**Kick-off: tire swing for the garden playset range**

Families who buy our playsets ask for a swing that several children can share. We need a tire swing, sold as a kit with its crossbeam, at 3,000 a year.

**Use**
- Up to three children, aged four or more and 150 kg together, sit spaced round the seat. One child will often ride alone. They will drive it up to 60° from plumb.
- It swings at least 30° in every direction without striking a stop, with one rider or three. It also spins without end and without winding up its suspension.
- The seat is at most 710 mm across, with a leg opening of at least 350 mm.
- Seated riders need a handhold reaching at least 600 mm up from the seat, with no bare metal.

**Fit**
- The playset's connectors take a crossbeam 89 mm wide, 83 mm deep and 1,340 mm long by its two ends. They keep the uprights out of the swing's path.
- The beam's underside is 2,150 mm above the ground. The seat's underside must hang 250 to 400 mm above the ground.
- The kit without the beam weighs at most 16 kg.

**Life outdoors**
- It stays out all year. Rain must not collect in it.
- Moving joints can be greased without taking the swing down, and what wears can be renewed.

**Making and fitting**
- We are a small metal and timber shop. We will not buy press dies at this volume, and we have no hardening or grinding.
- Two adults put the kit up with hand tools.

**Design reasoning**

I start with the load. Three riders weigh about 1,500 N and the hanging parts about 130 N, so 1,630 N at rest. At the bottom of a swing from 60° the pull is mg(3 − 2cos 60°), which is twice that: 3,260 N. I set the proof load for the steelwork a fifth higher, at 3,900 N. The other case is one child sitting at one hanging point, who puts nearly all his weight on one side: for 50 kg at the bottom of that swing, 50 × 9.81 × 2, about 1,000 N.

**The seat and its three legs**

The tire lies flat, so three riders can face each other with their legs in the middle. A 195/60 R16 car tire is 640 mm across with a 400 mm opening and weighs 8.8 kg. That leaves about 7 kg of the mass limit for metal, which argues against a heavier class of tire. Three anchors stand 120° apart on a 510 mm circle, with a place for a rider between each pair.

Rope would be soft to hold, but it chafes at its ends and weathers. I take welded chain, 5 mm wire at 35 mm pitch, 42 links a leg. With the legs leaning 7°, each carries 3,900 / 3 / cos 7° = 1,310 N at proof, or 134 kg against the chain's 160 kg rating. The lower half is dipped in plastisol. The coat follows each link and stops where the last link enters its anchor, so the steel there bears on steel. Snap hooks join the chains at the top. Hooking a lower link raises the seat by 35 mm.

**One point for swinging and spinning**

Three separate hanging points would have to fit a beam 89 mm wide, and the tire could never spin. All three chains must therefore meet under one joint. Two crossed pins above a thrust bearing would work, but they need two pairs of bushes, open to the weather and each wanting grease. A ball in a closed housing tilts every way about one centre and holds its grease in one room.

A plain ball should not do the spinning. Its seat lies about 67° round from the bottom, so the seat force is 1,630 / cos 67°, about 4,200 N. At 22 mm radius and a greased friction of 0.1 that gives 9 Nm, and twice as much when dry. I estimate that the chains pass about 15 Nm before they wind up. So I make the ball hollow and put a 51104 thrust bearing in it. The stem's head rests on the bearing, and the drag falls to roughly 0.005 × 1,630 N × 14 mm = 0.1 Nm. The ball only tilts. The bought bearing brings its own hardened races, which suits a shop without hardening.

The ball is phosphor bronze, 48 mm across, on a steel seat band of about 240 mm² seen from above. At 3,900 N that is 16 MPa. The housing is turned from S355 tube, 58 mm across, with a 42 mm throat. Its mouth flares at 35°, and the 20 mm stem lies along the flare at full tilt. The hanger then clears the housing by about 2.5 mm. The mouth faces down and sheds rain. Three flutes let grease across the seat and out, and a nipple in the housing's side feeds it from below the beam. An acetal cap with an O-ring closes the top and stops the ball jumping when someone tosses the empty tire.

The stem is C45, turned and plated. Flats key it to the hanger, so spinning never works on the nut. The hanger is 5 mm S355 plate, laser cut as a triangle with its corners bent down 68°. Each hook then pulls nearly along its arm. Bending needs only a press brake with a radius punch, so no press die is bought.

**Into the timber, into the rubber**

Lag screws up into the beam would hang three children on threads in weathering wood. I use two M10 bolts right through, into flanged tee nuts on the beam's top. Each flange bears on about 1,000 mm², so 1,950 N presses the wood at about 2 MPa, besides the bolt's clamping. The mounting plate is 10 mm S355, laser cut, with the housing's rim in its central hole and a fillet weld round the outside. The weldment is zinc plated while empty and open at both ends.

At the tire, an eyebolt and shackle would leave a ring and a pin end beside a child's thigh. A slotted steel cone instead takes the last link inside it, with an 8 mm shoulder screw across the slot and its head sunk. Investment casting gives the slot and the round outside in one go. It needs a wax die, but no press die. The casting is poured base up through a riser on the base, and its threads are cut afterwards. Inside the tire a 40 mm washer spreads the pull: 1,310 N over 1,055 mm² is 1.2 MPa. Whether the drilled sidewall holds that has to be pull tested. The anchor bolt tightens on a steel sleeve, which lets the rubber be squeezed by only 1 mm, so creep cannot slacken the bolt. Six 12 mm holes drain the lower sidewall.

Tire, chains, hooks, bearing, O-ring, nipple and fasteners are bought. We saw and drill the beam from iroko of strength class D40, a hardwood that resists rot. Cedar would be lighter but too weak.

**Putting it up**

In the shop, the greased bearing and ball go on the stem and drop into the plated housing from above. The cap, nipple, hanger, washer and lock nut follow. At home, the tee nuts are screwed to the beam and the plate is bolted under it. The cones are bolted to the tire, the chains are hooked on, and each last link gets its cross screw.

**Check against the brief**

- Size: met. The seat is 640 mm across (at most 710) and the opening 400 mm (at least 350).
- Seat height: met when empty. The beam's underside is 1,845 mm above the tire's, which leaves 305 mm to the ground, within 250 to 400 mm. Sag under riders is to be tested.
- Handhold: met above the cones. The coat runs from the cone's top, 42 mm up, to about 760 mm above the cone's base, where 600 mm is asked; the cone itself is bare steel. The buyer has yet to say whether it counts as handhold; if so, it must be coated too. Freedom from pinching is to be tested with children's finger gauges.
- Mass: met, at about 14.8 kg of the 16 allowed. The tire is 8.8, chains and hooks 2.2, cones 1.1, swivel with plate and hanger 2.3, and fasteners 0.4.
- Spin: met while the stem hangs clear of the housing, with 0.1 Nm of drag against the chains' 15 Nm. With a heavy lone rider, or in a swing past 35°, it rubs on the mouth, and that drag is to be tested.
- Swing of 30°: met at 35° with three equal riders evenly spread, missed for a lone rider. Unequal riders lean the stem too, and only 5° is to spare. A hook bears 57 mm out and 67 mm below the ball's centre, so if one chain took everything the stem would lean 40°. If two chains shared it, the pull would be 28 mm out and the lean 23°, which leaves only 12° of swing on that side. I estimate that a 30 kg child at an anchor stays just clear of the stop at rest, with almost no swing left on that side, and that a 50 kg one reaches it. Swings past 35° reach it too, whoever rides; the hooks and top links then swing on. To meet the 30°, the hooks must bear almost on the axis and lower down, so that a lone rider's lean stays within 35 − 30 = 5°. That hanger has to be worked out; with the hooks 10 mm out it still passes about 15 × 10 / 57 = 2.6 Nm, far above the bearing's 0.1 Nm, and hooking a lower link makes up for the lower seat.
- Load on the steel: met by calculation in the plate and hanger, to be proof tested; the stem's bending against its stop, down to the M12 thread, has still to be worked out. S355 yields at 355 MPa. The hanger sees 1,300 N × 45 mm / 375 mm³ = 156 MPa beside its washer. The plate sees 1,950 N × 38 mm / 1,467 mm³ = 51 MPa beside the housing, where a 6 mm plate would see 140 MPa. The round tube concentrates this, so the peak is higher.
- Load on the beam: met by calculation. At 3,260 N it sees about 11 MPa at the bolt holes. A swing across the beam also bends it sideways, and some 16° from plumb that makes 9.9 + 2.3 = 12.2 MPa. Graded cedar outdoors is designed to 7 to 9 MPa, and knot-free timber and a load test wouldn't make up for that. D40 iroko is good for 40 × 0.7 / 1.3 = 21.5 MPa under short loads outdoors, which covers 12.2 MPa with a factor of 1.5 on the load, 18.3 MPa. It is dearer, and the beam weighs about 6.4 kg instead of 3.9 kg. A wider bay needs a deeper beam.
- Greasing and renewal: met. The nipple is reached with the swing hung. With the swivel taken down and the hanger and nipple off, the stem pushes the cap out, and ball and bearing can be changed. A worn seat means a new housing and plate.
- Rain: met by the drains, the downward mouth and the sealed cap, but for a film of water that can lie on the cap under the beam. A soft disc must fill that 0.5 mm gap; it isn't in the model yet.
- Rust: not shown. The zinc's thickness has to be set for years outdoors, and tested where hooks and links rub it off.
- Hand tools and no press dies: met.
- No hardening or grinding: none is planned, but a trial must show that turning alone holds the stem's bearing fit under its zinc.

Three weak spots remain. The stem's stop has no buffer and the mouth no boot, so a finger could be pinched there, about 2 m above the ground. A rubber boot must close the gap down to the hanger, let the stem spin and let old grease and water out at its foot; the longer stem it needs has to be worked out, and the boot's drag on the spin tested. The plate's weld takes every swing. With a 6 mm plate I estimate that it would last some two million at full load, so the plate is 10 mm, which costs 0.4 kg; the weld's life under the higher peak at the tube is still to be tested. The first cone casting must be cut open to prove that the metal round its M10 thread is sound.

The model that follows still has the wide hanger, the open mouth and the gap over the cap, and no kit may be sold until all three are changed.

design.py (build123d, millimetres) builds the pieces and their assembly, and ends with product, the parts list, where each made piece names the folder of its shop programs. Its other words: bodies: what moves as one, the first standing still; joins: how the copies of a body hold; joints: a tree, each at 0 in the pose drawn; holds_by: the pair that keeps a setting, or hand, or load; stops: copies that meet at the end of a range; order: each copy with the way it comes from, and how far; show: about six seconds of the product at work; stands: false if it is held, hung or bolted down; mounted: what a wall, door or bench holds; in_place: wound, tied or threaded where it sits; carries: the load of its use; yearly: how many are made in a year; spec: the ratings, loads, sizes and flows of such a product.

FILE: design.py
"""Tire swing: a car tire on three chains, under a ball swivel that is bolted to a beam."""

import math

from build123d import *


def sin(angle):
    return math.sin(math.radians(angle))


def cos(angle):
    return math.cos(math.radians(angle))


def tan(angle):
    return math.tan(math.radians(angle))


# Beam, of graded hardwood, and mounting plate
BEAM_L, BEAM_H, BEAM_EDGE = 1340, 83, 3
BEAM_W, PLATE_W = 89, 88
PLATE_L, PLATE_T, PLATE_CORNER = 176, 10, 10
BOLT_SPACING, BOLT_M, BOLT_HOLE = 134, 10, 11  # M10 through bolts
BOLT_L = 100

# Screw-on tee nut M10 x 13, flat on the beam's top
TEE_FLANGE, TEE_T, TEE_BARREL, TEE_H, TEE_DRILL = 38, 2, 12, 13, 12.5
TEE_SCREWS, TEE_SCREW_R, TEE_HOLE, TEE_SINK = 3, 13, 4.5, 7.6
WOOD_SCREW_D, WOOD_SCREW_L, WOOD_PILOT = 4, 20, 2.6

# Swivel: a hollow ball tilts in the housing, and the stem spins on a thrust bearing in the ball; heights count from the ball's centre
HOUSING_D, HOUSING_H, HOUSING_EDGE, HOUSING_BOTTOM = 58, 55, 2.5, -20
STEM_D, STEM_L = 20, 34.5
TILT = 35  # the mouth flares by this angle and stops the stem
PLAY = 0.1  # of the stem in the ball and of the ball in its seat
BEARING_D, BEARING_H, BEARING_BORE, BEARING_EDGE, BEARING_BALL, BEARING_BALLS = 35, 10, 21, 0.3, 5.556, 13  # thrust ball bearing 51104
BALL_D, BALL_TOP, BALL_BOTTOM, BALL_EDGE = 48, 8, -21.5, 0.3
WELL_D, WELL_FLOOR = 36, -9  # holds the 51104 bearing and guides the stem's head
FEED_D, FEED_Z = 3, -3  # lets grease in to the bearing
DOME_R, DOME_LIFT = 20, 0.5  # the head's top is round about the ball's centre, so the cap keeps it down at any tilt
BORE_D, BORE_END, THROAT_D = 49, -5.5, 42  # the seat lies between them, far enough under the equator not to wedge
FLUTES, FLUTE_D = 3, 6  # let grease across the seat and out of the mouth
PILOT_HOLE, PILOT_L, SLIP = 54, 3, 0.3  # the housing's rim and the cap's flange lie in the plate's hole
LEAD_L, LEAD_IN = 2, 0.6  # for the O-ring
CAP_FLANGE, CAP_EDGE, SEAL_Z = 6.5, 0.5, 26
SEAL_BORE, SEAL_CORD, GLAND_D, GLAND_W = 44, 2.5, 45, 3.3  # O-ring 44 x 2.5 and its groove
NIPPLE_Z, SPOT_D, SPOT_DEPTH = 13, 10, 0.5  # spot-faced M6 port at the back, for a DIN 71412 grease nipple
SPIGOT_D, SPIGOT_FLATS, SPIGOT_L, KEY_PLAY = 16, 13, 4, 0.5  # keys the hanger to the stem
THREAD_D, THREAD_PITCH, THREAD_L, THREAD_CHAMFER = 12, 1.75, 20, 1.2  # M12; its lock nut is tightened to 30 Nm
JOURNAL_D, JOURNAL_L = STEM_D - 0.02, 4  # j6 in the 51104's shaft washer once it is plated
SHANK_D, HEAD_D, HEAD_Z = STEM_D - PLAY, WELL_D - PLAY, WELL_FLOOR + BEARING_H
STEM_END = STEM_L + SPIGOT_L + THREAD_L
HOUSING_TOP = HOUSING_BOTTOM + HOUSING_H
PILOT_D, PILOT_TOP = PILOT_HOLE - SLIP, HOUSING_TOP + PILOT_L
CAP_D, CAP_BOTTOM, CAP_TOP = BORE_D - SLIP, DOME_R + DOME_LIFT, PILOT_TOP + CAP_FLANGE
THROAT_END = (SHANK_D / cos(TILT) - THROAT_D) / 2 / tan(TILT)
flutes = PolarLocations(THROAT_D / 2, FLUTES).locations

# Hanger: a triangle with its corners bent down
HANGER_T, HANGER_INRADIUS, TIP_R = 5, 48, 13
ARM_ROOT, ARM_BEND_R, ARM_ANGLE, BEND_K = 33, 15, 68, 0.43
ARM_HOLE_D, ARM_WEB, ARM_CHAMFER = 13, 9, 1  # for a DIN 5299 snap hook of 8 mm wire to rock in
BEND_ALLOWANCE = math.radians(ARM_ANGLE) * (ARM_BEND_R + BEND_K * HANGER_T)
BEND_END = ARM_ROOT + BEND_ALLOWANCE
ARM_HOLE = 2 * HANGER_INRADIUS - TIP_R - ARM_WEB - ARM_HOLE_D / 2 - BEND_END  # from the bend's end
BEND_AXIS = Pos(ARM_ROOT, 0, -HANGER_T - ARM_BEND_R)
ARM_FACE = Plane(BEND_AXIS * Rot(0, ARM_ANGLE, 0) * Pos(0, 0, ARM_BEND_R + HANGER_T))  # an arm's outside, from the bend's end

# Snap hook, DIN 5299 C 80 x 8
HOOK_L, HOOK_WIRE, HOOK_WIDE, HOOK_EYE, HOOK_RIVET, HOOK_TIP = 80, 8, 40, 12, 13.2, 44
HOOK_SMALL, HOOK_BIG = (HOOK_EYE + HOOK_WIRE) / 2, (HOOK_WIDE - HOOK_WIRE) / 2  # radii of its two ends
HOOK_HIGH = HOOK_L - 1.5 * HOOK_WIRE - HOOK_BIG
HOOK_SKEW = math.degrees(math.atan2(HOOK_BIG - HOOK_SMALL, HOOK_HIGH - HOOK_EYE / 2))
HOOK_SPAN = math.hypot(HOOK_BIG - HOOK_SMALL, HOOK_HIGH - HOOK_EYE / 2)  # between the centres of its ends

# Proof-tested swing chain, DIN 763 5 x 35; a plastisol grip thickens the lower links and stops at the cone
LINK_PITCH, LINK_WIRE, LINK_W, BARE_LINKS = 35, 5, 20, 21
GRIP_T, GRIP_LINKS = 0.75, 21
LINK_STEP = LINK_PITCH - 0.02  # a hair of play from link to link

# Anchor cone
CONE_BASE, CONE_TOP, CONE_H, CONE_EDGE = 51, 34, 42, 2
SLOT_W, SLOT_FLOOR = 10, 15
RECESS_D, RECESS_Y, RECESS_FILLET, SCREW_Z = 19, 11.5, 0.8, 29
SCREW_D, SCREW_L, SCREW_M, SCREW_THREAD_L, SCREW_NECK_L = 8, 20, 6, 11, 2.6  # ISO 7379 shoulder screw
SCREW_HOLE, SCREW_SEAT = 8.1, 8  # its shoulder lies in both cheeks and seats in the far one
ANCHOR_M, ANCHOR_BOLT_L = 10, 25  # a bolt from inside the tire, tightened to 30 Nm
SLEEVE_D, SLEEVE_L = 16, 8  # bears the bolt's preload, and lets the washer squeeze the sidewall by 1
SLEEVE_SEAT_D, SLEEVE_SEAT = 17, 1  # spot face in the base

# Radial car tire, 195/60 R16; radii and heights count from its middle
TIRE_R, TIRE_W, SHOULDER_R, BEAD_R, BEAD_Z = 320, 190, 36, 200, 58
TREAD_T, SIDEWALL_T, BEAD_T = 13, 8, 12
ANCHOR_R, ANCHOR_Z = 255, TIRE_W / 2 - 3
ANCHOR_HOLE = SLEEVE_D - 0.5  # grips the sleeve
RING_RADII, RING_R = (216, 224, 288), 1.2  # raised rings on each sidewall
GROOVE_Z, GROOVE_W, GROOVE_DEPTH = (16, 48), 5, 3
SHOULDER_SLOTS, CHEVRONS, CHEVRON_SIZE, SIPE_W = 96, 64, 9, 2.5
NICK_Z = (57, 86)  # between the slots, short nicks run up to the first height and on from the second
LINER_RIBS, LINER_RIB_SLANT = 96, 25
DRAINS, DRAIN_R, DRAIN_D = 6, 272, 12  # in the lower sidewall

# Grease nipple, DIN 71412 A M6
GREASE_NIPPLE_D = 6  # thread, major diameter
GREASE_NIPPLE_DEEP = 5.5  # length of the thread
GREASE_NIPPLE_AF = 7  # hexagon, across flats
GREASE_NIPPLE_BODY = 3  # height of the hexagon
GREASE_NIPPLE_ANGLE = 0  # the head's lean from the thread's axis
GREASE_NIPPLE_Z = 3  # height at which the head's axis leaves the thread's
GREASE_NIPPLE_OUT = 0  # along the head's axis to its foot
GREASE_NIPPLE_HEAD = 6.5  # diameter of the head's bead, which the coupler grips

# Washers
PLATE_WASHER_T, STEM_WASHER_T = 2, 2.5
FENDER_D, FENDER_T = 40, 3  # inside the tire

# Each leg hangs straight, from the centre of its hook's wide end to the base of its cone
LEGS = 3
SPIN, TWISTS = 4.5, (12, 0, -12)
HOOK_DROP = ARM_HOLE + ARM_HOLE_D / 2 + math.sqrt((HOOK_WIDE / 2 - HOOK_WIRE) ** 2 - (HANGER_T / 2 - ARM_CHAMFER) ** 2)
HOOK_CENTRE = ARM_FACE.from_local_coords((HOOK_DROP, 0, -HANGER_T / 2)) - Vector(0, 0, STEM_L)
CHAIN_TOP = HOOK_SPAN + HOOK_EYE / 2
LEG_L = CHAIN_TOP + (BARE_LINKS + GRIP_LINKS) * LINK_STEP - SCREW_D / 2 + SCREW_Z
LEAN = math.degrees(math.asin((ANCHOR_R - HOOK_CENTRE.X) / LEG_L))
TIRE_DROP = LEG_L * cos(LEAN) + ANCHOR_Z - HOOK_CENTRE.Z
BALL_Z = TIRE_W / 2 + TIRE_DROP
BEAM_Z = BALL_Z + HOUSING_TOP + PLATE_T

BOTTOM, TOP = (Align.CENTER, Align.CENTER, Align.MIN), (Align.CENTER, Align.CENTER, Align.MAX)


def corner(sketch, x, y):
    return sketch.vertices().sort_by_distance((x, y, 0))[0]


# Made pieces

def make_beam():
    with BuildPart() as beam:
        with BuildSketch(Plane.YZ):
            RectangleRounded(BEAM_W, BEAM_H, BEAM_EDGE)
        extrude(amount=BEAM_L / 2, both=True)
        with Locations((0, 0, BEAM_H / 2)), GridLocations(BOLT_SPACING, 0, 2, 1):
            CounterBoreHole(BOLT_HOLE / 2, TEE_DRILL / 2, TEE_H)
            with PolarLocations(TEE_SCREW_R, TEE_SCREWS):
                Hole(WOOD_PILOT / 2, WOOD_SCREW_L)
    return beam.part


def make_plate():
    with BuildPart() as plate:
        with BuildSketch():
            RectangleRounded(PLATE_L, PLATE_W, PLATE_CORNER)
        extrude(amount=PLATE_T)
        with GridLocations(BOLT_SPACING, 0, 2, 1):
            Hole(BOLT_HOLE / 2)
        Hole(PILOT_HOLE / 2)
    return plate.part


def mouth_radius(z):
    """The housing's mouth at height z: the stem lies along it when it is fully tilted."""
    return SHANK_D / 2 / cos(TILT) - z * tan(TILT)


def make_housing():
    with BuildPart() as housing:
        with BuildSketch(Plane.XZ) as section:
            Polygon((HOUSING_D / 2, HOUSING_BOTTOM), (HOUSING_D / 2, HOUSING_TOP), (PILOT_D / 2, HOUSING_TOP), (PILOT_D / 2, PILOT_TOP),
                    (BORE_D / 2 + LEAD_IN, PILOT_TOP), (BORE_D / 2, PILOT_TOP - LEAD_L), (BORE_D / 2, BORE_END),
                    (THROAT_D / 2, BORE_END + (THROAT_D - BORE_D) / 2), (THROAT_D / 2, THROAT_END), (mouth_radius(HOUSING_BOTTOM), HOUSING_BOTTOM), align=None)
            Circle((BALL_D + PLAY) / 2, mode=Mode.SUBTRACT)  # the ball's seat
            fillet(corner(section, HOUSING_D / 2, HOUSING_BOTTOM), HOUSING_EDGE)
        revolve()
        with Locations(*flutes):
            Cylinder(FLUTE_D / 2, -HOUSING_BOTTOM, align=TOP, mode=Mode.SUBTRACT)
        with Locations(Location((0, HOUSING_D / 2, NIPPLE_Z), (-90, 0, 0))):
            CounterBoreHole(GREASE_NIPPLE_D / 2, SPOT_D / 2, SPOT_DEPTH, HOUSING_D / 2)
    return housing.part


def make_ball():
    with BuildPart() as ball:
        with BuildSketch(Plane.XZ) as section:
            Polygon((STEM_D / 2, BALL_BOTTOM), (BALL_D, BALL_BOTTOM), (BALL_D, BALL_TOP), (WELL_D / 2, BALL_TOP),
                    (WELL_D / 2, WELL_FLOOR), (STEM_D / 2, WELL_FLOOR), align=None)
            Circle(BALL_D / 2, mode=Mode.INTERSECT)
            chamfer([corner(section, WELL_D / 2, BALL_TOP), corner(section, STEM_D / 2, WELL_FLOOR)], BALL_EDGE)
        revolve()
        with Locations((0, 0, FEED_Z)):
            Cylinder(FEED_D / 2, BALL_D, rotation=(90, 0, 0), mode=Mode.SUBTRACT)
    return ball.part


def make_stem():
    with BuildPart() as stem:
        with BuildSketch(Plane.XZ) as section:
            Circle(DOME_R)
            with Locations((0, HEAD_Z)):
                Rectangle(HEAD_D, DOME_R, align=(Align.CENTER, Align.MIN), mode=Mode.INTERSECT)
                for d, length in ((JOURNAL_D, JOURNAL_L), (SHANK_D, HEAD_Z + STEM_L), (SPIGOT_D, HEAD_Z + STEM_L + SPIGOT_L), (THREAD_D, HEAD_Z + STEM_END)):
                    Rectangle(d, length, align=(Align.CENTER, Align.MAX))
            split(bisect_by=Plane.YZ)
            chamfer(corner(section, THREAD_D / 2, -STEM_END), THREAD_CHAMFER)
        revolve()
        with Locations((0, 0, -STEM_L)), GridLocations(0, SPIGOT_FLATS + SPIGOT_D, 1, 2):
            Box(SPIGOT_D, SPIGOT_D, SPIGOT_L, align=TOP, mode=Mode.SUBTRACT)
    return stem.part


def make_cap():
    with BuildPart() as cap:
        with BuildSketch(Plane.XZ) as section:
            Polygon((0, CAP_BOTTOM), (CAP_D / 2, CAP_BOTTOM), (CAP_D / 2, PILOT_TOP), (PILOT_D / 2, PILOT_TOP), (PILOT_D / 2, CAP_TOP), (0, CAP_TOP), align=None)
            chamfer(corner(section, CAP_D / 2, CAP_BOTTOM), CAP_EDGE)
            with Locations((GLAND_D / 2, SEAL_Z)):
                Rectangle(SEAL_CORD, GLAND_W, align=(Align.MIN, Align.CENTER), mode=Mode.SUBTRACT)
        revolve()
    return cap.part


def hanger_blank():
    with BuildSketch() as blank:
        RegularPolygon(HANGER_INRADIUS, LEGS, major_radius=False)
        fillet(blank.vertices(), TIP_R)
        with BuildSketch(mode=Mode.SUBTRACT):
            Circle((SPIGOT_D + KEY_PLAY) / 2)
            Rectangle(2 * SPIGOT_D, SPIGOT_FLATS + KEY_PLAY, mode=Mode.INTERSECT)
    return blank.sketch


def arm_width(x):
    """An arm's width in the flat, at x from the middle."""
    return 2 * (2 * HANGER_INRADIUS - x) * tan(30)


def make_hanger():
    blank = hanger_blank()
    with BuildPart() as arm:
        for share in (0, 0.25, 0.5, 0.75, 1):  # the bend narrows with the triangle's sides
            with BuildSketch(BEND_AXIS * Rot(0, share * ARM_ANGLE, 0) * Plane.YZ.location):
                with Locations((0, ARM_BEND_R + HANGER_T / 2)):
                    Rectangle(arm_width(ARM_ROOT + share * BEND_ALLOWANCE), HANGER_T)
        loft()
        with BuildSketch(ARM_FACE):
            with Locations((-BEND_END, 0)):
                add(blank)
            split(bisect_by=Plane.YZ)
            with Locations((ARM_HOLE, 0)):
                Circle(ARM_HOLE_D / 2, mode=Mode.SUBTRACT)
        extrude(amount=-HANGER_T)
        chamfer(arm.edges().filter_by(GeomType.CIRCLE).filter_by(lambda edge: edge.is_closed), ARM_CHAMFER)
    with BuildPart() as hanger:
        with BuildSketch():
            add(blank)
            RegularPolygon(ARM_ROOT, LEGS, major_radius=False, rotation=60, mode=Mode.INTERSECT)
        extrude(amount=-HANGER_T)
        with PolarLocations(0, LEGS):
            add(arm.part)
    return hanger.part


def cone_casting():
    with BuildPart() as casting:
        Cone(CONE_BASE / 2, CONE_TOP / 2, CONE_H, align=BOTTOM)
        fillet(casting.edges().filter_by(GeomType.CIRCLE), CONE_EDGE)
        with BuildSketch(Plane.YZ):
            with Locations((0, CONE_H)):
                SlotOverall(2 * (CONE_H - SLOT_FLOOR), SLOT_W, rotation=90)
        extrude(amount=CONE_BASE, both=True, mode=Mode.SUBTRACT)
        with Locations(Plane.XZ * Pos(0, SCREW_Z, RECESS_Y)):
            Cylinder(RECESS_D / 2, CONE_BASE, align=BOTTOM, mode=Mode.SUBTRACT)
        fillet(casting.faces().filter_by(Plane.XZ).sort_by(Axis.Y)[0].edges(), RECESS_FILLET)
    return casting.part


def make_cone():
    with BuildPart() as cone:
        add(cone_casting())
        with Locations(Plane.XZ * Pos(0, SCREW_Z, RECESS_Y)):
            CounterBoreHole(SCREW_M / 2, SCREW_HOLE / 2, RECESS_Y + SCREW_SEAT)  # tapped M6 in the far cheek
        Cylinder(ANCHOR_M / 2, SLOT_FLOOR + SLOT_W / 2, align=BOTTOM, mode=Mode.SUBTRACT)  # tapped M10
        Cylinder(SLEEVE_SEAT_D / 2, SLEEVE_SEAT, align=BOTTOM, mode=Mode.SUBTRACT)
    return cone.part


# Bought pieces

def sidewall(r, depth=0):
    """The point at radius r on the band of the sidewall that stands square to the chains, or so deep under it."""
    return r, ANCHOR_Z + (r - ANCHOR_R) * tan(LEAN) - depth / cos(LEAN)


def tire_carcass():
    liner, bead = TIRE_R - TREAD_T, BEAD_Z + BEAD_T
    with BuildPart() as carcass:
        with BuildSketch(Plane.XZ):
            with BuildLine():
                outside = FilletPolyline((TIRE_R, 0), (TIRE_R, 32), sidewall(TIRE_R - 9), sidewall(BEAD_R + 27), (BEAD_R + 10, bead), (BEAD_R, bead - 2),
                                         (BEAD_R, BEAD_Z + 4), radius=(250, SHOULDER_R, 20, 8, 4))
                inside = FilletPolyline(outside @ 1, (BEAD_R, BEAD_Z), (BEAD_R + 14, BEAD_Z), sidewall(BEAD_R + 31, SIDEWALL_T), sidewall(liner - 4, SIDEWALL_T),
                                        (liner, 48), (liner, 0), radius=(2, 10, 10, 26, 100))
                Line(inside @ 1, outside @ 0)
            make_face()
            with Locations(*[outside.intersect(Axis((r, 0, 0), (0, 1, 0)))[0] for r in RING_RADII]):
                Circle(RING_R)
            with Locations(*[outside.intersect(Axis((0, z, 0), (1, 0, 0)))[0] for z in GROOVE_Z]):
                Rectangle(2 * GROOVE_DEPTH, GROOVE_W, mode=Mode.SUBTRACT)
            mirror(about=Plane.XZ)
        revolve()
    return carcass.part


def make_tire():
    """Cords, belts and bead wires lie in the rubber"""
    with BuildPart() as slot:  # over the shoulder, from the outer groove to the sidewall
        with BuildSketch(Plane.XZ):
            with BuildLine():
                floor = ThreePointArc((TIRE_R - 4, GROOVE_Z[1] + GROOVE_W), (TIRE_R - 11, 74), (TIRE_R - 25, TIRE_W / 2 - 3))
                Polyline(floor @ 1, (TIRE_R, TIRE_W / 2), (TIRE_R, (floor @ 0).Y), floor @ 0)
            make_face()
        extrude(amount=SIPE_W / 2, both=True)
    with BuildPart() as nicks:
        add(slot.part.rotate(Axis.Z, 180 / SHOULDER_SLOTS))
        with Locations((0, 0, NICK_Z[0])):
            Cylinder(2 * TIRE_R, NICK_Z[1] - NICK_Z[0], align=BOTTOM, mode=Mode.SUBTRACT)
    with BuildPart() as chevron:  # on the rib between two grooves
        with BuildSketch(Plane.YZ.offset(TIRE_R - GROOVE_DEPTH)):
            with Locations((0, sum(GROOVE_Z) / 2)):
                a = CHEVRON_SIZE
                Polygon((-a, -a), (SIPE_W - a, -a), (0, a - 2 * SIPE_W), (a - SIPE_W, -a), (a, -a), (0, a), align=None)
        extrude(amount=2 * GROOVE_DEPTH)
    with BuildPart() as tire:
        add(tire_carcass())
        with PolarLocations(TIRE_R - TREAD_T + 1, LINER_RIBS):
            Box(4, 3, 90, rotation=(LINER_RIB_SLANT, 0, 0))
        for cut, count in ((slot.part + nicks.part, SHOULDER_SLOTS), (chevron.part, CHEVRONS)):
            with PolarLocations(0, count):
                add([cut, cut.rotate(Axis.X, 180)], mode=Mode.SUBTRACT)
        with PolarLocations(ANCHOR_R, LEGS), Locations(Location((0, 0, ANCHOR_Z), (0, -LEAN, 0))):
            Cylinder(ANCHOR_HOLE / 2, 3 * SIDEWALL_T, mode=Mode.SUBTRACT)
        with PolarLocations(DRAIN_R, DRAINS, 180 / DRAINS):
            Cylinder(DRAIN_D / 2, TIRE_W, align=TOP, mode=Mode.SUBTRACT)
    return tire.part


def chain_link(coat):
    wire = LINK_WIRE + 2 * coat  # the coat fuses neighbouring links, drawn apart at the steel's pitch
    with BuildPart() as link:
        with BuildSketch(Plane.XZ, mode=Mode.PRIVATE) as loop:
            SlotOverall(LINK_PITCH + wire, LINK_W - LINK_WIRE, rotation=90)
        path = loop.sketch.wire()
        with BuildSketch(Plane(path @ 0, z_dir=path % 0)):
            Circle(wire / 2)
        sweep(path=path)
    return link.part


def make_chain(count, coat=0):
    """Hangs down from the inside of its first link's end; that link lies in the xz plane."""
    links = [chain_link(coat)] * count
    if coat:  # the last link's lower half is bare, so the cross screw passes freely and bears on steel
        links[-1] = split(links[-1], Plane.XY) + split(chain_link(0), Plane.XY, Keep.BOTTOM)
    return Part([Location((0, 0, -LINK_PITCH / 2 - i * LINK_STEP), (0, 0, 90 * (i % 2))) * link.solid() for i, link in enumerate(links)])

def make_hook():
    with BuildPart() as hook:
        with BuildLine(Plane.XZ):  # from the nose over the wide end, down the back and round to the rivet
            Line((HOOK_SMALL, HOOK_TIP), (HOOK_SMALL, HOOK_HIGH))
            wide = CenterArc((HOOK_SMALL - HOOK_BIG, HOOK_HIGH), HOOK_BIG, 0, 180 + 2 * HOOK_SKEW)
            narrow = CenterArc((0, HOOK_EYE / 2), HOOK_SMALL, 180 + 2 * HOOK_SKEW, 180 - 2 * HOOK_SKEW)
            Line(wide @ 1, narrow @ 0)
            Line(narrow @ 1, (HOOK_SMALL, HOOK_RIVET + HOOK_WIRE / 2))
        with BuildSketch(Plane((HOOK_SMALL, 0, HOOK_RIVET + HOOK_WIRE / 2))):
            Circle(HOOK_WIRE / 2)
        sweep()
        with Locations(*[(HOOK_SMALL, y, z) for y in (-5.4, 5.4) for z in (HOOK_RIVET + 2, HOOK_TIP - 0.8)]):
            Box(16, 8, 16, mode=Mode.SUBTRACT)  # both ends are flattened for the gate's forks
        with Locations((HOOK_SMALL - 6.6, 0, HOOK_TIP + 3.6)):
            Box(16, 8, 3.5, mode=Mode.SUBTRACT)  # the notch that holds the gate's pin
        with Locations(Plane.XZ * Pos(HOOK_SMALL, HOOK_RIVET)):
            Hole(1.45)
    return hook.part


def make_gate():
    """The spring that shuts it lies inside"""
    reach = HOOK_TIP - HOOK_RIVET
    with BuildPart() as gate:
        with Locations((HOOK_SMALL, 0, HOOK_RIVET)):
            with Locations((0, 0, -HOOK_WIRE / 2)):
                Cylinder(HOOK_WIRE / 2, reach + 10.7, align=BOTTOM)
            Box(16, 3.2, 12.5, mode=Mode.SUBTRACT)  # fork round the rivet
            with Locations((0, 0, reach - 1.2)):
                Box(16, 3.2, 16, align=BOTTOM, mode=Mode.SUBTRACT)  # fork round the nose
            Cylinder(1.4, HOOK_WIRE, rotation=(90, 0, 0))  # rivet
            with Locations((0, 0, reach + 3.6)):
                Cylinder(1.2, 7.6, rotation=(90, 0, 0))  # pin
    return gate.part

def make_grease_nipple_nipple():
    lean = math.radians(GREASE_NIPPLE_ANGLE)
    along = (math.sin(lean), 0, math.cos(lean))
    with BuildPart() as nipple:
        Cylinder(GREASE_NIPPLE_D / 2, GREASE_NIPPLE_DEEP, align=(Align.CENTER, Align.CENTER, Align.MAX))
        chamfer(nipple.edges().group_by(Axis.Z)[0], 0.6)
        with BuildSketch():
            RegularPolygon(GREASE_NIPPLE_AF / 2, 6, major_radius=False, rotation=30)  # a flat faces +x
        extrude(amount=GREASE_NIPPLE_BODY)
        with BuildSketch(Plane(origin=(0, 0, GREASE_NIPPLE_Z), x_dir=(along[2], 0, -along[0]), z_dir=(0, -1, 0))):  # half the head
            f = GREASE_NIPPLE_OUT
            Polygon((0, 0), (3, 0), (3, f), (2.45, f + 1.4), (2.45, f + 2.8), (GREASE_NIPPLE_HEAD / 2, f + 3.8), (GREASE_NIPPLE_HEAD / 2, f + 4.9), (1.6, f + 7.5), (0, f + 7.5), align=None)
        revolve(axis=Axis((0, 0, GREASE_NIPPLE_Z), along))
        with Locations(Plane(origin=(0, 0, GREASE_NIPPLE_Z), x_dir=(along[2], 0, -along[0]), z_dir=along).offset(GREASE_NIPPLE_OUT + 7.5)):
            Cylinder(1, 1, mode=Mode.SUBTRACT)
            with Locations((0, 0, -0.9)):
                Sphere(0.9)  # the ball that closes it
        with Locations((0, 0, -GREASE_NIPPLE_DEEP)):
            Cylinder(1.25, GREASE_NIPPLE_DEEP + GREASE_NIPPLE_Z, align=(Align.CENTER, Align.CENTER, Align.MIN), mode=Mode.SUBTRACT)
    return nipple.part


def make_race(bore, d):
    """A grooved washer of the thrust bearing; its back lies on z = 0."""
    with BuildPart() as race:
        add(make_washer(bore, d, (BEARING_H - 0.55 * BEARING_BALL) / 2))
        fillet(race.edges().filter_by(GeomType.CIRCLE).group_by(Axis.Z)[0], BEARING_EDGE)
        with Locations((0, 0, BEARING_H / 2 + 0.02 * BEARING_BALL - 0.02)):
            Torus((STEM_D + BEARING_D) / 4, 0.52 * BEARING_BALL, mode=Mode.SUBTRACT)
    return race.part


def make_bearing_balls():
    track = (STEM_D + BEARING_D) / 4
    with BuildPart() as balls:
        Cylinder(track + 0.58 * BEARING_BALL, 0.35 * BEARING_BALL)  # the cage
        Hole(track - 0.58 * BEARING_BALL)
        with PolarLocations(track, BEARING_BALLS):
            Sphere(BEARING_BALL / 2)
    return balls.part


def make_seal():
    with BuildPart() as seal:
        Torus((SEAL_BORE + SEAL_CORD) / 2, SEAL_CORD / 2)
    return seal.part


def make_washer(hole, d, thickness):
    with BuildPart() as washer:
        Cylinder(d / 2, thickness, align=BOTTOM)
        Hole(hole / 2)
    return washer.part


def hexagon(flats, height):
    with BuildPart() as head:
        with BuildSketch():
            RegularPolygon(flats / 2, 6, major_radius=False, rotation=30)
        extrude(amount=height)
        Cone(flats / 2 + height * tan(60), flats / 2, height, align=BOTTOM, mode=Mode.INTERSECT)
    return head.part


def make_bolt(d, length, flats, head):
    with BuildPart() as bolt:
        Cylinder(d / 2, length, align=TOP)
        chamfer(bolt.edges().sort_by(Axis.Z)[0], 0.6)
        add(hexagon(flats, head))
    return bolt.part


def make_lock_nut(d, flats, height):
    with BuildPart() as nut:
        add(hexagon(flats, height))
        with Locations((0, 0, height)):
            Cone(0.47 * flats, 0.4 * flats, 0.3 * d, align=BOTTOM)  # holds the nylon insert
        Hole(d / 2)
    return nut.part


def make_tee_nut():
    with BuildPart() as nut:
        Cylinder(TEE_FLANGE / 2, TEE_T, align=BOTTOM)
        with Locations((0, 0, TEE_T)):
            Cylinder(TEE_BARREL / 2, TEE_H, align=TOP)
            with PolarLocations(TEE_SCREW_R, TEE_SCREWS):
                CounterSinkHole(TEE_HOLE / 2, TEE_SINK / 2, TEE_T, 90)
        Hole(BOLT_M / 2)
    return nut.part


def make_wood_screw():
    d, length = WOOD_SCREW_D, WOOD_SCREW_L
    with BuildPart() as screw:
        with BuildSketch(Plane.XZ):
            Polygon((0, 0), (0, -length), (0.15, -length), (d / 2, 1.2 * d - length), (d / 2, -d / 2), (d, 0), align=None)
        revolve()
        for turn in (0, 90):
            Box(d, 0.2 * d, 0.45 * d, rotation=(0, 0, turn), align=TOP, mode=Mode.SUBTRACT)  # cross recess
    return screw.part


def make_cross_screw():
    """Its shoulder's end lies on z = 0."""
    with BuildPart() as screw:
        with Locations((0, 0, SCREW_L)):
            Cylinder(6.5, 5.5, align=BOTTOM)
        Cylinder(SCREW_D / 2, SCREW_L, align=BOTTOM)
        Cylinder(2.3, SCREW_NECK_L, align=TOP)
        with Locations((0, 0, -SCREW_NECK_L)):
            Cylinder(SCREW_M / 2, SCREW_THREAD_L - SCREW_NECK_L, align=TOP)
        ends = screw.edges().filter_by(GeomType.CIRCLE).sort_by(Axis.Z)
        chamfer([ends[0], ends[-1]], 0.5)
        with BuildSketch(screw.faces().sort_by(Axis.Z)[-1]):
            RegularPolygon(2, 6, major_radius=False)
        extrude(amount=-3.3, mode=Mode.SUBTRACT)
    return screw.part


# Places

flip = Rot(180, 0, 0)
bolts = [Pos(x, 0, BEAM_Z) for x in (-BOLT_SPACING / 2, BOLT_SPACING / 2)]
tees = [bolt * Pos(0, 0, BEAM_H) for bolt in bolts]
tee_screws = [tee * at * Pos(0, 0, TEE_T + WOOD_SCREW_D - TEE_SINK / 2) for tee in tees for at in PolarLocations(TEE_SCREW_R, TEE_SCREWS)]
swivel = Pos(0, 0, BALL_Z)
swing = swivel * Rot(0, 0, 90 + SPIN)
legs = [swing * Rot(0, 0, 360 / LEGS * i) * Pos(HOOK_CENTRE) * Rot(0, -LEAN, 0) for i in range(LEGS)]
hooks = [leg * Rot(0, 0, 180) * Rot(0, HOOK_SKEW, 0) * Pos(HOOK_BIG - HOOK_SMALL, 0, -HOOK_HIGH) for leg in legs]  # the gates face inward
chains = [leg * Pos(0, 0, -CHAIN_TOP) * Rot(0, 0, 90 + twist) for leg, twist in zip(legs, TWISTS)]
grips = [chain * Pos(0, 0, -BARE_LINKS * LINK_STEP) * Rot(0, 0, 90 + twist) for chain, twist in zip(chains, TWISTS)]
anchors = [leg * Pos(0, 0, -LEG_L) * Rot(0, 0, 2 * twist + side) for leg, twist, side in zip(legs, TWISTS, (180, 180, 0))]
sleeves = [anchor * Pos(0, 0, SLEEVE_SEAT) * flip for anchor in anchors]
screws = [anchor * Pos(0, SCREW_SEAT, SCREW_Z) * Rot(90, 0, 0) for anchor in anchors]

if __name__ == "__main__":
    cone, hook, gate = make_cone(), make_hook(), make_gate()
    chain, grip = make_chain(BARE_LINKS), make_chain(GRIP_LINKS, GRIP_T)
    assembly = Compound(children=[
        Pos(0, 0, BEAM_Z + BEAM_H / 2) * make_beam(),  # Beam-1
        Pos(0, 0, BEAM_Z - PLATE_T) * make_plate(),  # Mounting plate-1
        swivel * make_housing(),  # Housing-1
        swivel * Pos(0, HOUSING_D / 2 - SPOT_DEPTH, NIPPLE_Z) * Rot(-90, 0, 0) * make_grease_nipple_nipple(),  # Grease nipple-1
        *[at * flip * Pos(0, 0, PLATE_T) * make_washer(10.5, 20, PLATE_WASHER_T) for at in bolts],  # Plate washer
        *[at * flip * Pos(0, 0, PLATE_T + PLATE_WASHER_T) * make_bolt(BOLT_M, BOLT_L, 16, 6.4) for at in bolts],  # Beam bolt
        *[at * make_tee_nut() for at in tees],  # Beam nut
        *[at * make_wood_screw() for at in tee_screws],  # Wood screw
        swivel * make_cap(),  # Cap-1
        swivel * Pos(0, 0, SEAL_Z) * make_seal(),  # Cap seal-1
        swivel * make_ball(),  # Swivel ball-1
        swivel * Pos(0, 0, WELL_FLOOR) * make_race(BEARING_BORE, BEARING_D),  # Bearing housing washer-1
        swivel * Pos(0, 0, WELL_FLOOR + BEARING_H / 2) * make_bearing_balls(),  # Bearing balls-1
        swivel * Pos(0, 0, HEAD_Z) * flip * make_race(STEM_D, BEARING_D - 0.2),  # Bearing shaft washer-1
        swing * make_stem(),  # Ball stem-1
        swing * Pos(0, 0, -STEM_L) * make_hanger(),  # Hanger-1
        swing * flip * Pos(0, 0, STEM_L + HANGER_T) * make_washer(13, 24, STEM_WASHER_T),  # Stem washer-1
        swing * flip * Pos(0, 0, STEM_L + HANGER_T + STEM_WASHER_T) * make_lock_nut(THREAD_D, 18, 10.8),  # Stem nut-1
        *[at * hook for at in hooks],  # Snap hook
        *[at * gate for at in hooks],  # Snap hook gate
        *[at * chain for at in chains],  # Chain
        *[at * grip for at in grips],  # Coated chain
        *[at * cone for at in anchors],  # Anchor cone
        *[at * make_cross_screw() for at in screws],  # Cross screw
        swing * Pos(0, 0, -TIRE_DROP) * make_tire(),  # Tire-1
        *[at * make_washer(10.5, SLEEVE_D, SLEEVE_L) for at in sleeves],  # Tire sleeve
        *[at * Pos(0, 0, SLEEVE_L) * make_washer(10.5, FENDER_D, FENDER_T) for at in sleeves],  # Tire washer
        *[at * Pos(0, 0, SLEEVE_L + FENDER_T) * make_bolt(ANCHOR_M, ANCHOR_BOLT_L, 16, 6.4) for at in sleeves],  # Anchor bolt
    ])


def copies(*names, count=LEGS):
    return [f"{name}-{i + 1}" for name in names for i in range(count)]


def pairs(first, second):
    return [list(pair) for pair in zip(copies(first), copies(second))]


def way(location, *direction):
    return tuple((location * Pos(*direction)).position - location.position)


def thread(male, d, pitch, start, end):
    return {"male": male, "d": d, "pitch": pitch, "from": start, "to": end}


def locking_bolt(d, length, grams):
    return {"bought": f"hexagon bolt ISO 4017 M{d} x {length}, 8.8, zinc steel, with locking patch", "material": "bolt steel 23MnB4", "finish": "zinc steel",
            "grams": grams, "threads": [thread(True, d, 1.5, (0, 0, 0), (0, 0, -length))]}


PLATED = {"material": "mild steel", "finish": "zinc steel"}
SNAP_HOOK = {**PLATED, "bought": "snap hook DIN 5299 C 80 x 8, zinc steel, 230 kg"}
SWING_CHAIN = {**PLATED, "bought": "proof-tested swing chain DIN763 5 x 35, 42 links, 160 kg, zinc-plated, lower half plastisol-coated, last 20 mm bare"}
BEARING = {"bought": "thrust ball bearing 51104, 20 x 35 x 10", "material": "bearing steel 100Cr6", "finish": "ground steel"}
BEARING_PARTS = ["Bearing housing washer-1", "Bearing balls-1", "Bearing shaft washer-1"]

product = {
    "name": "Tire swing",
    "yearly": 3000,
    "pieces": {
        "Beam": {"folder": "beam", "material": "iroko hardwood D40", "finish": "#8a5f3c wood"},
        "Mounting plate": {"folder": "plate", "material": "structural steel S355", "finish": "zinc steel"},
        "Housing": {"folder": "housing", "material": "structural steel S355", "finish": "zinc steel",
                    "threads": [thread(False, GREASE_NIPPLE_D, 1, (0, HOUSING_D / 2 - SPOT_DEPTH, NIPPLE_Z), (0, BORE_D / 2, NIPPLE_Z))]},
        "Swivel ball": {"folder": "ball", "material": "phosphor bronze", "finish": "bronze"},
        "Cap": {"folder": "cap", "material": "acetal (POM)", "finish": "black plastic"},
        "Ball stem": {"folder": "stem", "material": "steel C45", "finish": "zinc steel",
                      "threads": [thread(True, THREAD_D, THREAD_PITCH, (0, 0, -STEM_END), (0, 0, THREAD_L - STEM_END))]},
        "Hanger": {"folder": "hanger", "material": "structural steel S355", "finish": "zinc steel"},
        "Anchor cone": {"folder": "cone", "material": "cast steel", "finish": "zinc steel",
                        "threads": [thread(False, ANCHOR_M, 1.5, (0, 0, SLEEVE_SEAT), (0, 0, SLOT_FLOOR)),
                                    thread(False, SCREW_M, 1, (0, SCREW_SEAT, SCREW_Z), (0, SCREW_SEAT + SCREW_THREAD_L, SCREW_Z))]},
        "Tire": {"bought": "steel-belted radial car tire 195/60 R16, supplied drilled for swings", "material": "rubber NR", "finish": "#38383a rubber", "grams": 8800},
        "Snap hook": {**SNAP_HOOK, "grams": 52},
        "Snap hook gate": {**SNAP_HOOK, "grams": 15},
        "Chain": {**SWING_CHAIN, "grams": 314},
        "Coated chain": {**SWING_CHAIN, "finish": "#1f4034 plastic", "grams": 365},
        "Grease nipple": {**PLATED, "bought": "grease nipple M6, DIN 71412 A, straight", "grams": 3,
                          "threads": [thread(True, GREASE_NIPPLE_D, 1, (0, 0, -GREASE_NIPPLE_DEEP), (0, 0, 0))]},
        "Bearing housing washer": {**BEARING, "grams": 14.4},
        "Bearing balls": {**BEARING, "material": "bearing steel 100Cr6 balls in a pressed steel cage", "finish": "bright steel", "grams": 9.8},
        "Bearing shaft washer": {**BEARING, "grams": 14.8},
        "Cap seal": {"bought": f"ORING {SEAL_BORE}x{SEAL_CORD}", "material": "rubber NBR"},
        "Beam bolt": locking_bolt(BOLT_M, BOLT_L, 62),
        "Plate washer": {"bought": "ISO7089 M10"},
        "Beam nut": {**PLATED, "bought": "screw-on tee nut M10 x 13, flange 38, steel", "grams": 19.4,
                     "threads": [thread(False, BOLT_M, 1.5, (0, 0, TEE_T - TEE_H), (0, 0, TEE_T))]},
        "Wood screw": {"bought": f"WOOD {WOOD_SCREW_D}x{WOOD_SCREW_L}"},
        "Stem washer": {"bought": "ISO7089 M12"},
        "Stem nut": {"bought": "ISO7040 M12"},
        "Cross screw": {"bought": "stainless shoulder screw 8 x 20, M6, ISO 7379, with locking patch", "material": "stainless steel 304", "finish": "stainless steel",
                        "grams": 15, "threads": [thread(True, SCREW_M, 1, (0, 0, -SCREW_NECK_L), (0, 0, -SCREW_THREAD_L))]},
        "Tire sleeve": {**PLATED, "bought": "steel spacer sleeve M10, 16 x 8, zinc steel", "grams": 7},
        "Tire washer": {**PLATED, "bought": "thick fender washer M10, 40 x 3, zinc steel", "grams": 28},
        "Anchor bolt": locking_bolt(ANCHOR_M, ANCHOR_BOLT_L, 24),
    },
    "bodies": {
        "beam": ["Beam-1"],
        "ball": ["Swivel ball-1", "Bearing housing washer-1"],
        "cage": ["Bearing balls-1"],
        "swing": ["Ball stem-1", "Bearing shaft washer-1", "Hanger-1", "Stem washer-1", "Stem nut-1", "Tire-1",
                  *copies("Snap hook", "Chain", "Coated chain", "Anchor cone", "Cross screw", "Tire sleeve", "Tire washer", "Anchor bolt")],
        **{f"gate {i + 1}": [name] for i, name in enumerate(copies("Snap hook gate"))},
    },
    "joins": [
        ["Housing-1", "Mounting plate-1", "weld"],  # a 5 mm MIG fillet all round, its bead left undrawn
        ["Cap seal-1", "Cap-1", "press"],  # stretched into its groove
        *[[name, "Hanger-1", "linked"] for name in copies("Snap hook")],
        *[[*pair, "linked"] for pair in pairs("Chain", "Snap hook") + pairs("Coated chain", "Chain") + pairs("Coated chain", "Cross screw")],
    ],
    "joints": [
        # past the stem's stop the hooks and top links swing on
        {"name": "swivel", "type": "ball", "on": "beam", "moves": "ball", "at": (0, 0, BALL_Z), "axis": (0, 0, 1),
         "range": [-TILT, TILT], "holds_by": "hand"},  # nothing holds it: pushed by hand, it swings back by its weight
        {"name": "spin", "type": "hinge", "on": "ball", "moves": "swing", "at": (0, 0, BALL_Z), "axis": (0, 0, 1)},
        {"name": "cage", "type": "hinge", "on": "ball", "moves": "cage", "at": (0, 0, BALL_Z), "axis": (0, 0, 1)},  # rolls round at half the spin
        *[{"name": f"gate {i + 1}", "type": "hinge", "on": "swing", "moves": f"gate {i + 1}", "at": tuple((at * Pos(HOOK_SMALL, 0, HOOK_RIVET)).position),
           "axis": way(at, 0, -1, 0), "range": [0, 30]} for i, at in enumerate(hooks)],
    ],
    "stops": [{"joint": joint, "at": end, "between": ["Ball stem-1", "Housing-1"]} for joint in ("swivel.tilt", "swivel.lean") for end in (-TILT, TILT)],
    "order": [
        {"group": "ball", "steps": [
            {"put": ["Ball stem-1"]},
            {"put": BEARING_PARTS, "from": [0, 0, -1], "travel": 70},  # packed with grease
            {"put": ["Swivel ball-1"], "from": [0, 0, -1], "travel": 80}]},
        {"group": "cap", "steps": [{"put": ["Cap-1"]}, {"put": ["Cap seal-1"], "from": [0, 0, -1], "travel": 10}]},
        {"group": "swivel", "steps": [
            {"put": ["Housing-1"]},
            {"put": ["Mounting plate-1"], "from": [0, 0, 1], "travel": 20},  # welded, then plated while empty and open at both ends
            {"put": ["@ball"], "from": [0, 0, 1], "travel": 110},
            {"put": ["@cap"], "from": [0, 0, 1], "travel": 30},  # its O-ring holds it until the beam covers it; the stem pushes it out for inspection
            {"put": ["Grease nipple-1"], "from": [0, 1, 0], "travel": 20},  # greased until it shows at the mouth
            *[{"put": [name], "from": [0, 0, -1], "travel": 50} for name in ("Hanger-1", "Stem washer-1", "Stem nut-1")]]},
        {"group": "seat", "steps": [
            {"put": ["Tire-1"]},
            *[{"put": [f"{name}-{i + 1}"], "from": way(at, 0, 0, side), "travel": 30}
              for i, at in enumerate(anchors) for name, side in (("Tire sleeve", 1), ("Anchor cone", 1), ("Tire washer", -1), ("Anchor bolt", -1))]]},
        {"put": ["Beam-1"]},
        {"put": copies("Beam nut", count=2), "from": [0, 0, 1], "travel": 30},
        {"put": copies("Wood screw", count=len(tee_screws)), "from": [0, 0, 1], "travel": 30},
        {"put": ["@swivel"], "from": [0, 0, -1], "travel": 50},
        *[{"put": copies(name, count=2), "from": [0, 0, -1], "travel": 100} for name in ("Plate washer", "Beam bolt")],
        # each hook is turned nose first into its hole with its gate pressed in
        *[{"put": pair, "from": [0, 0, -1], "travel": 60} for pair in pairs("Snap hook", "Snap hook gate")],
        # each top link is slipped in past the pressed gate
        *[{"put": pair, "in_place": "threaded"} for pair in pairs("Chain", "Coated chain")],
        {"put": ["@seat"], "from": [0, 0, -1], "travel": 60},
        *[{"put": [name], "from": way(at, 0, 0, 1), "travel": 40} for name, at in zip(copies("Cross screw"), screws)],
    ],
    "show": [
        {"move": {"swivel.tilt": 28}, "seconds": 0.8},
        {"move": {"swivel.tilt": -28}, "seconds": 1.3},
        {"move": {"swivel.tilt": 18, "spin": 90, "cage": 45}, "seconds": 1.3},
        {"move": {"swivel.tilt": 0, "spin": 450, "cage": 225}, "seconds": 2.6},
    ],
    "carries": [{"on": ["Tire-1"], "newtons": 1500}],  # three children
    "stands": False,
    "mounted": ["Beam-1"],  # by the playset's frame, beyond both ends
    "spec": {"size": [BEAM_L, 2 * TIRE_R, round(BEAM_Z - PLATE_T - PLATE_WASHER_T + BOLT_L)],  # up to the beam bolts' ends
             "loads": [{"on": "Hanger-1", "newtons": 3900, "way": [0, 0, -1]},  # the swivel's proof load
                       {"on": "Anchor cone-1", "newtons": 1000, "way": way(anchors[0], 0, 0, -1)}]},  # one rider at the bottom of a swing, along the chain
}
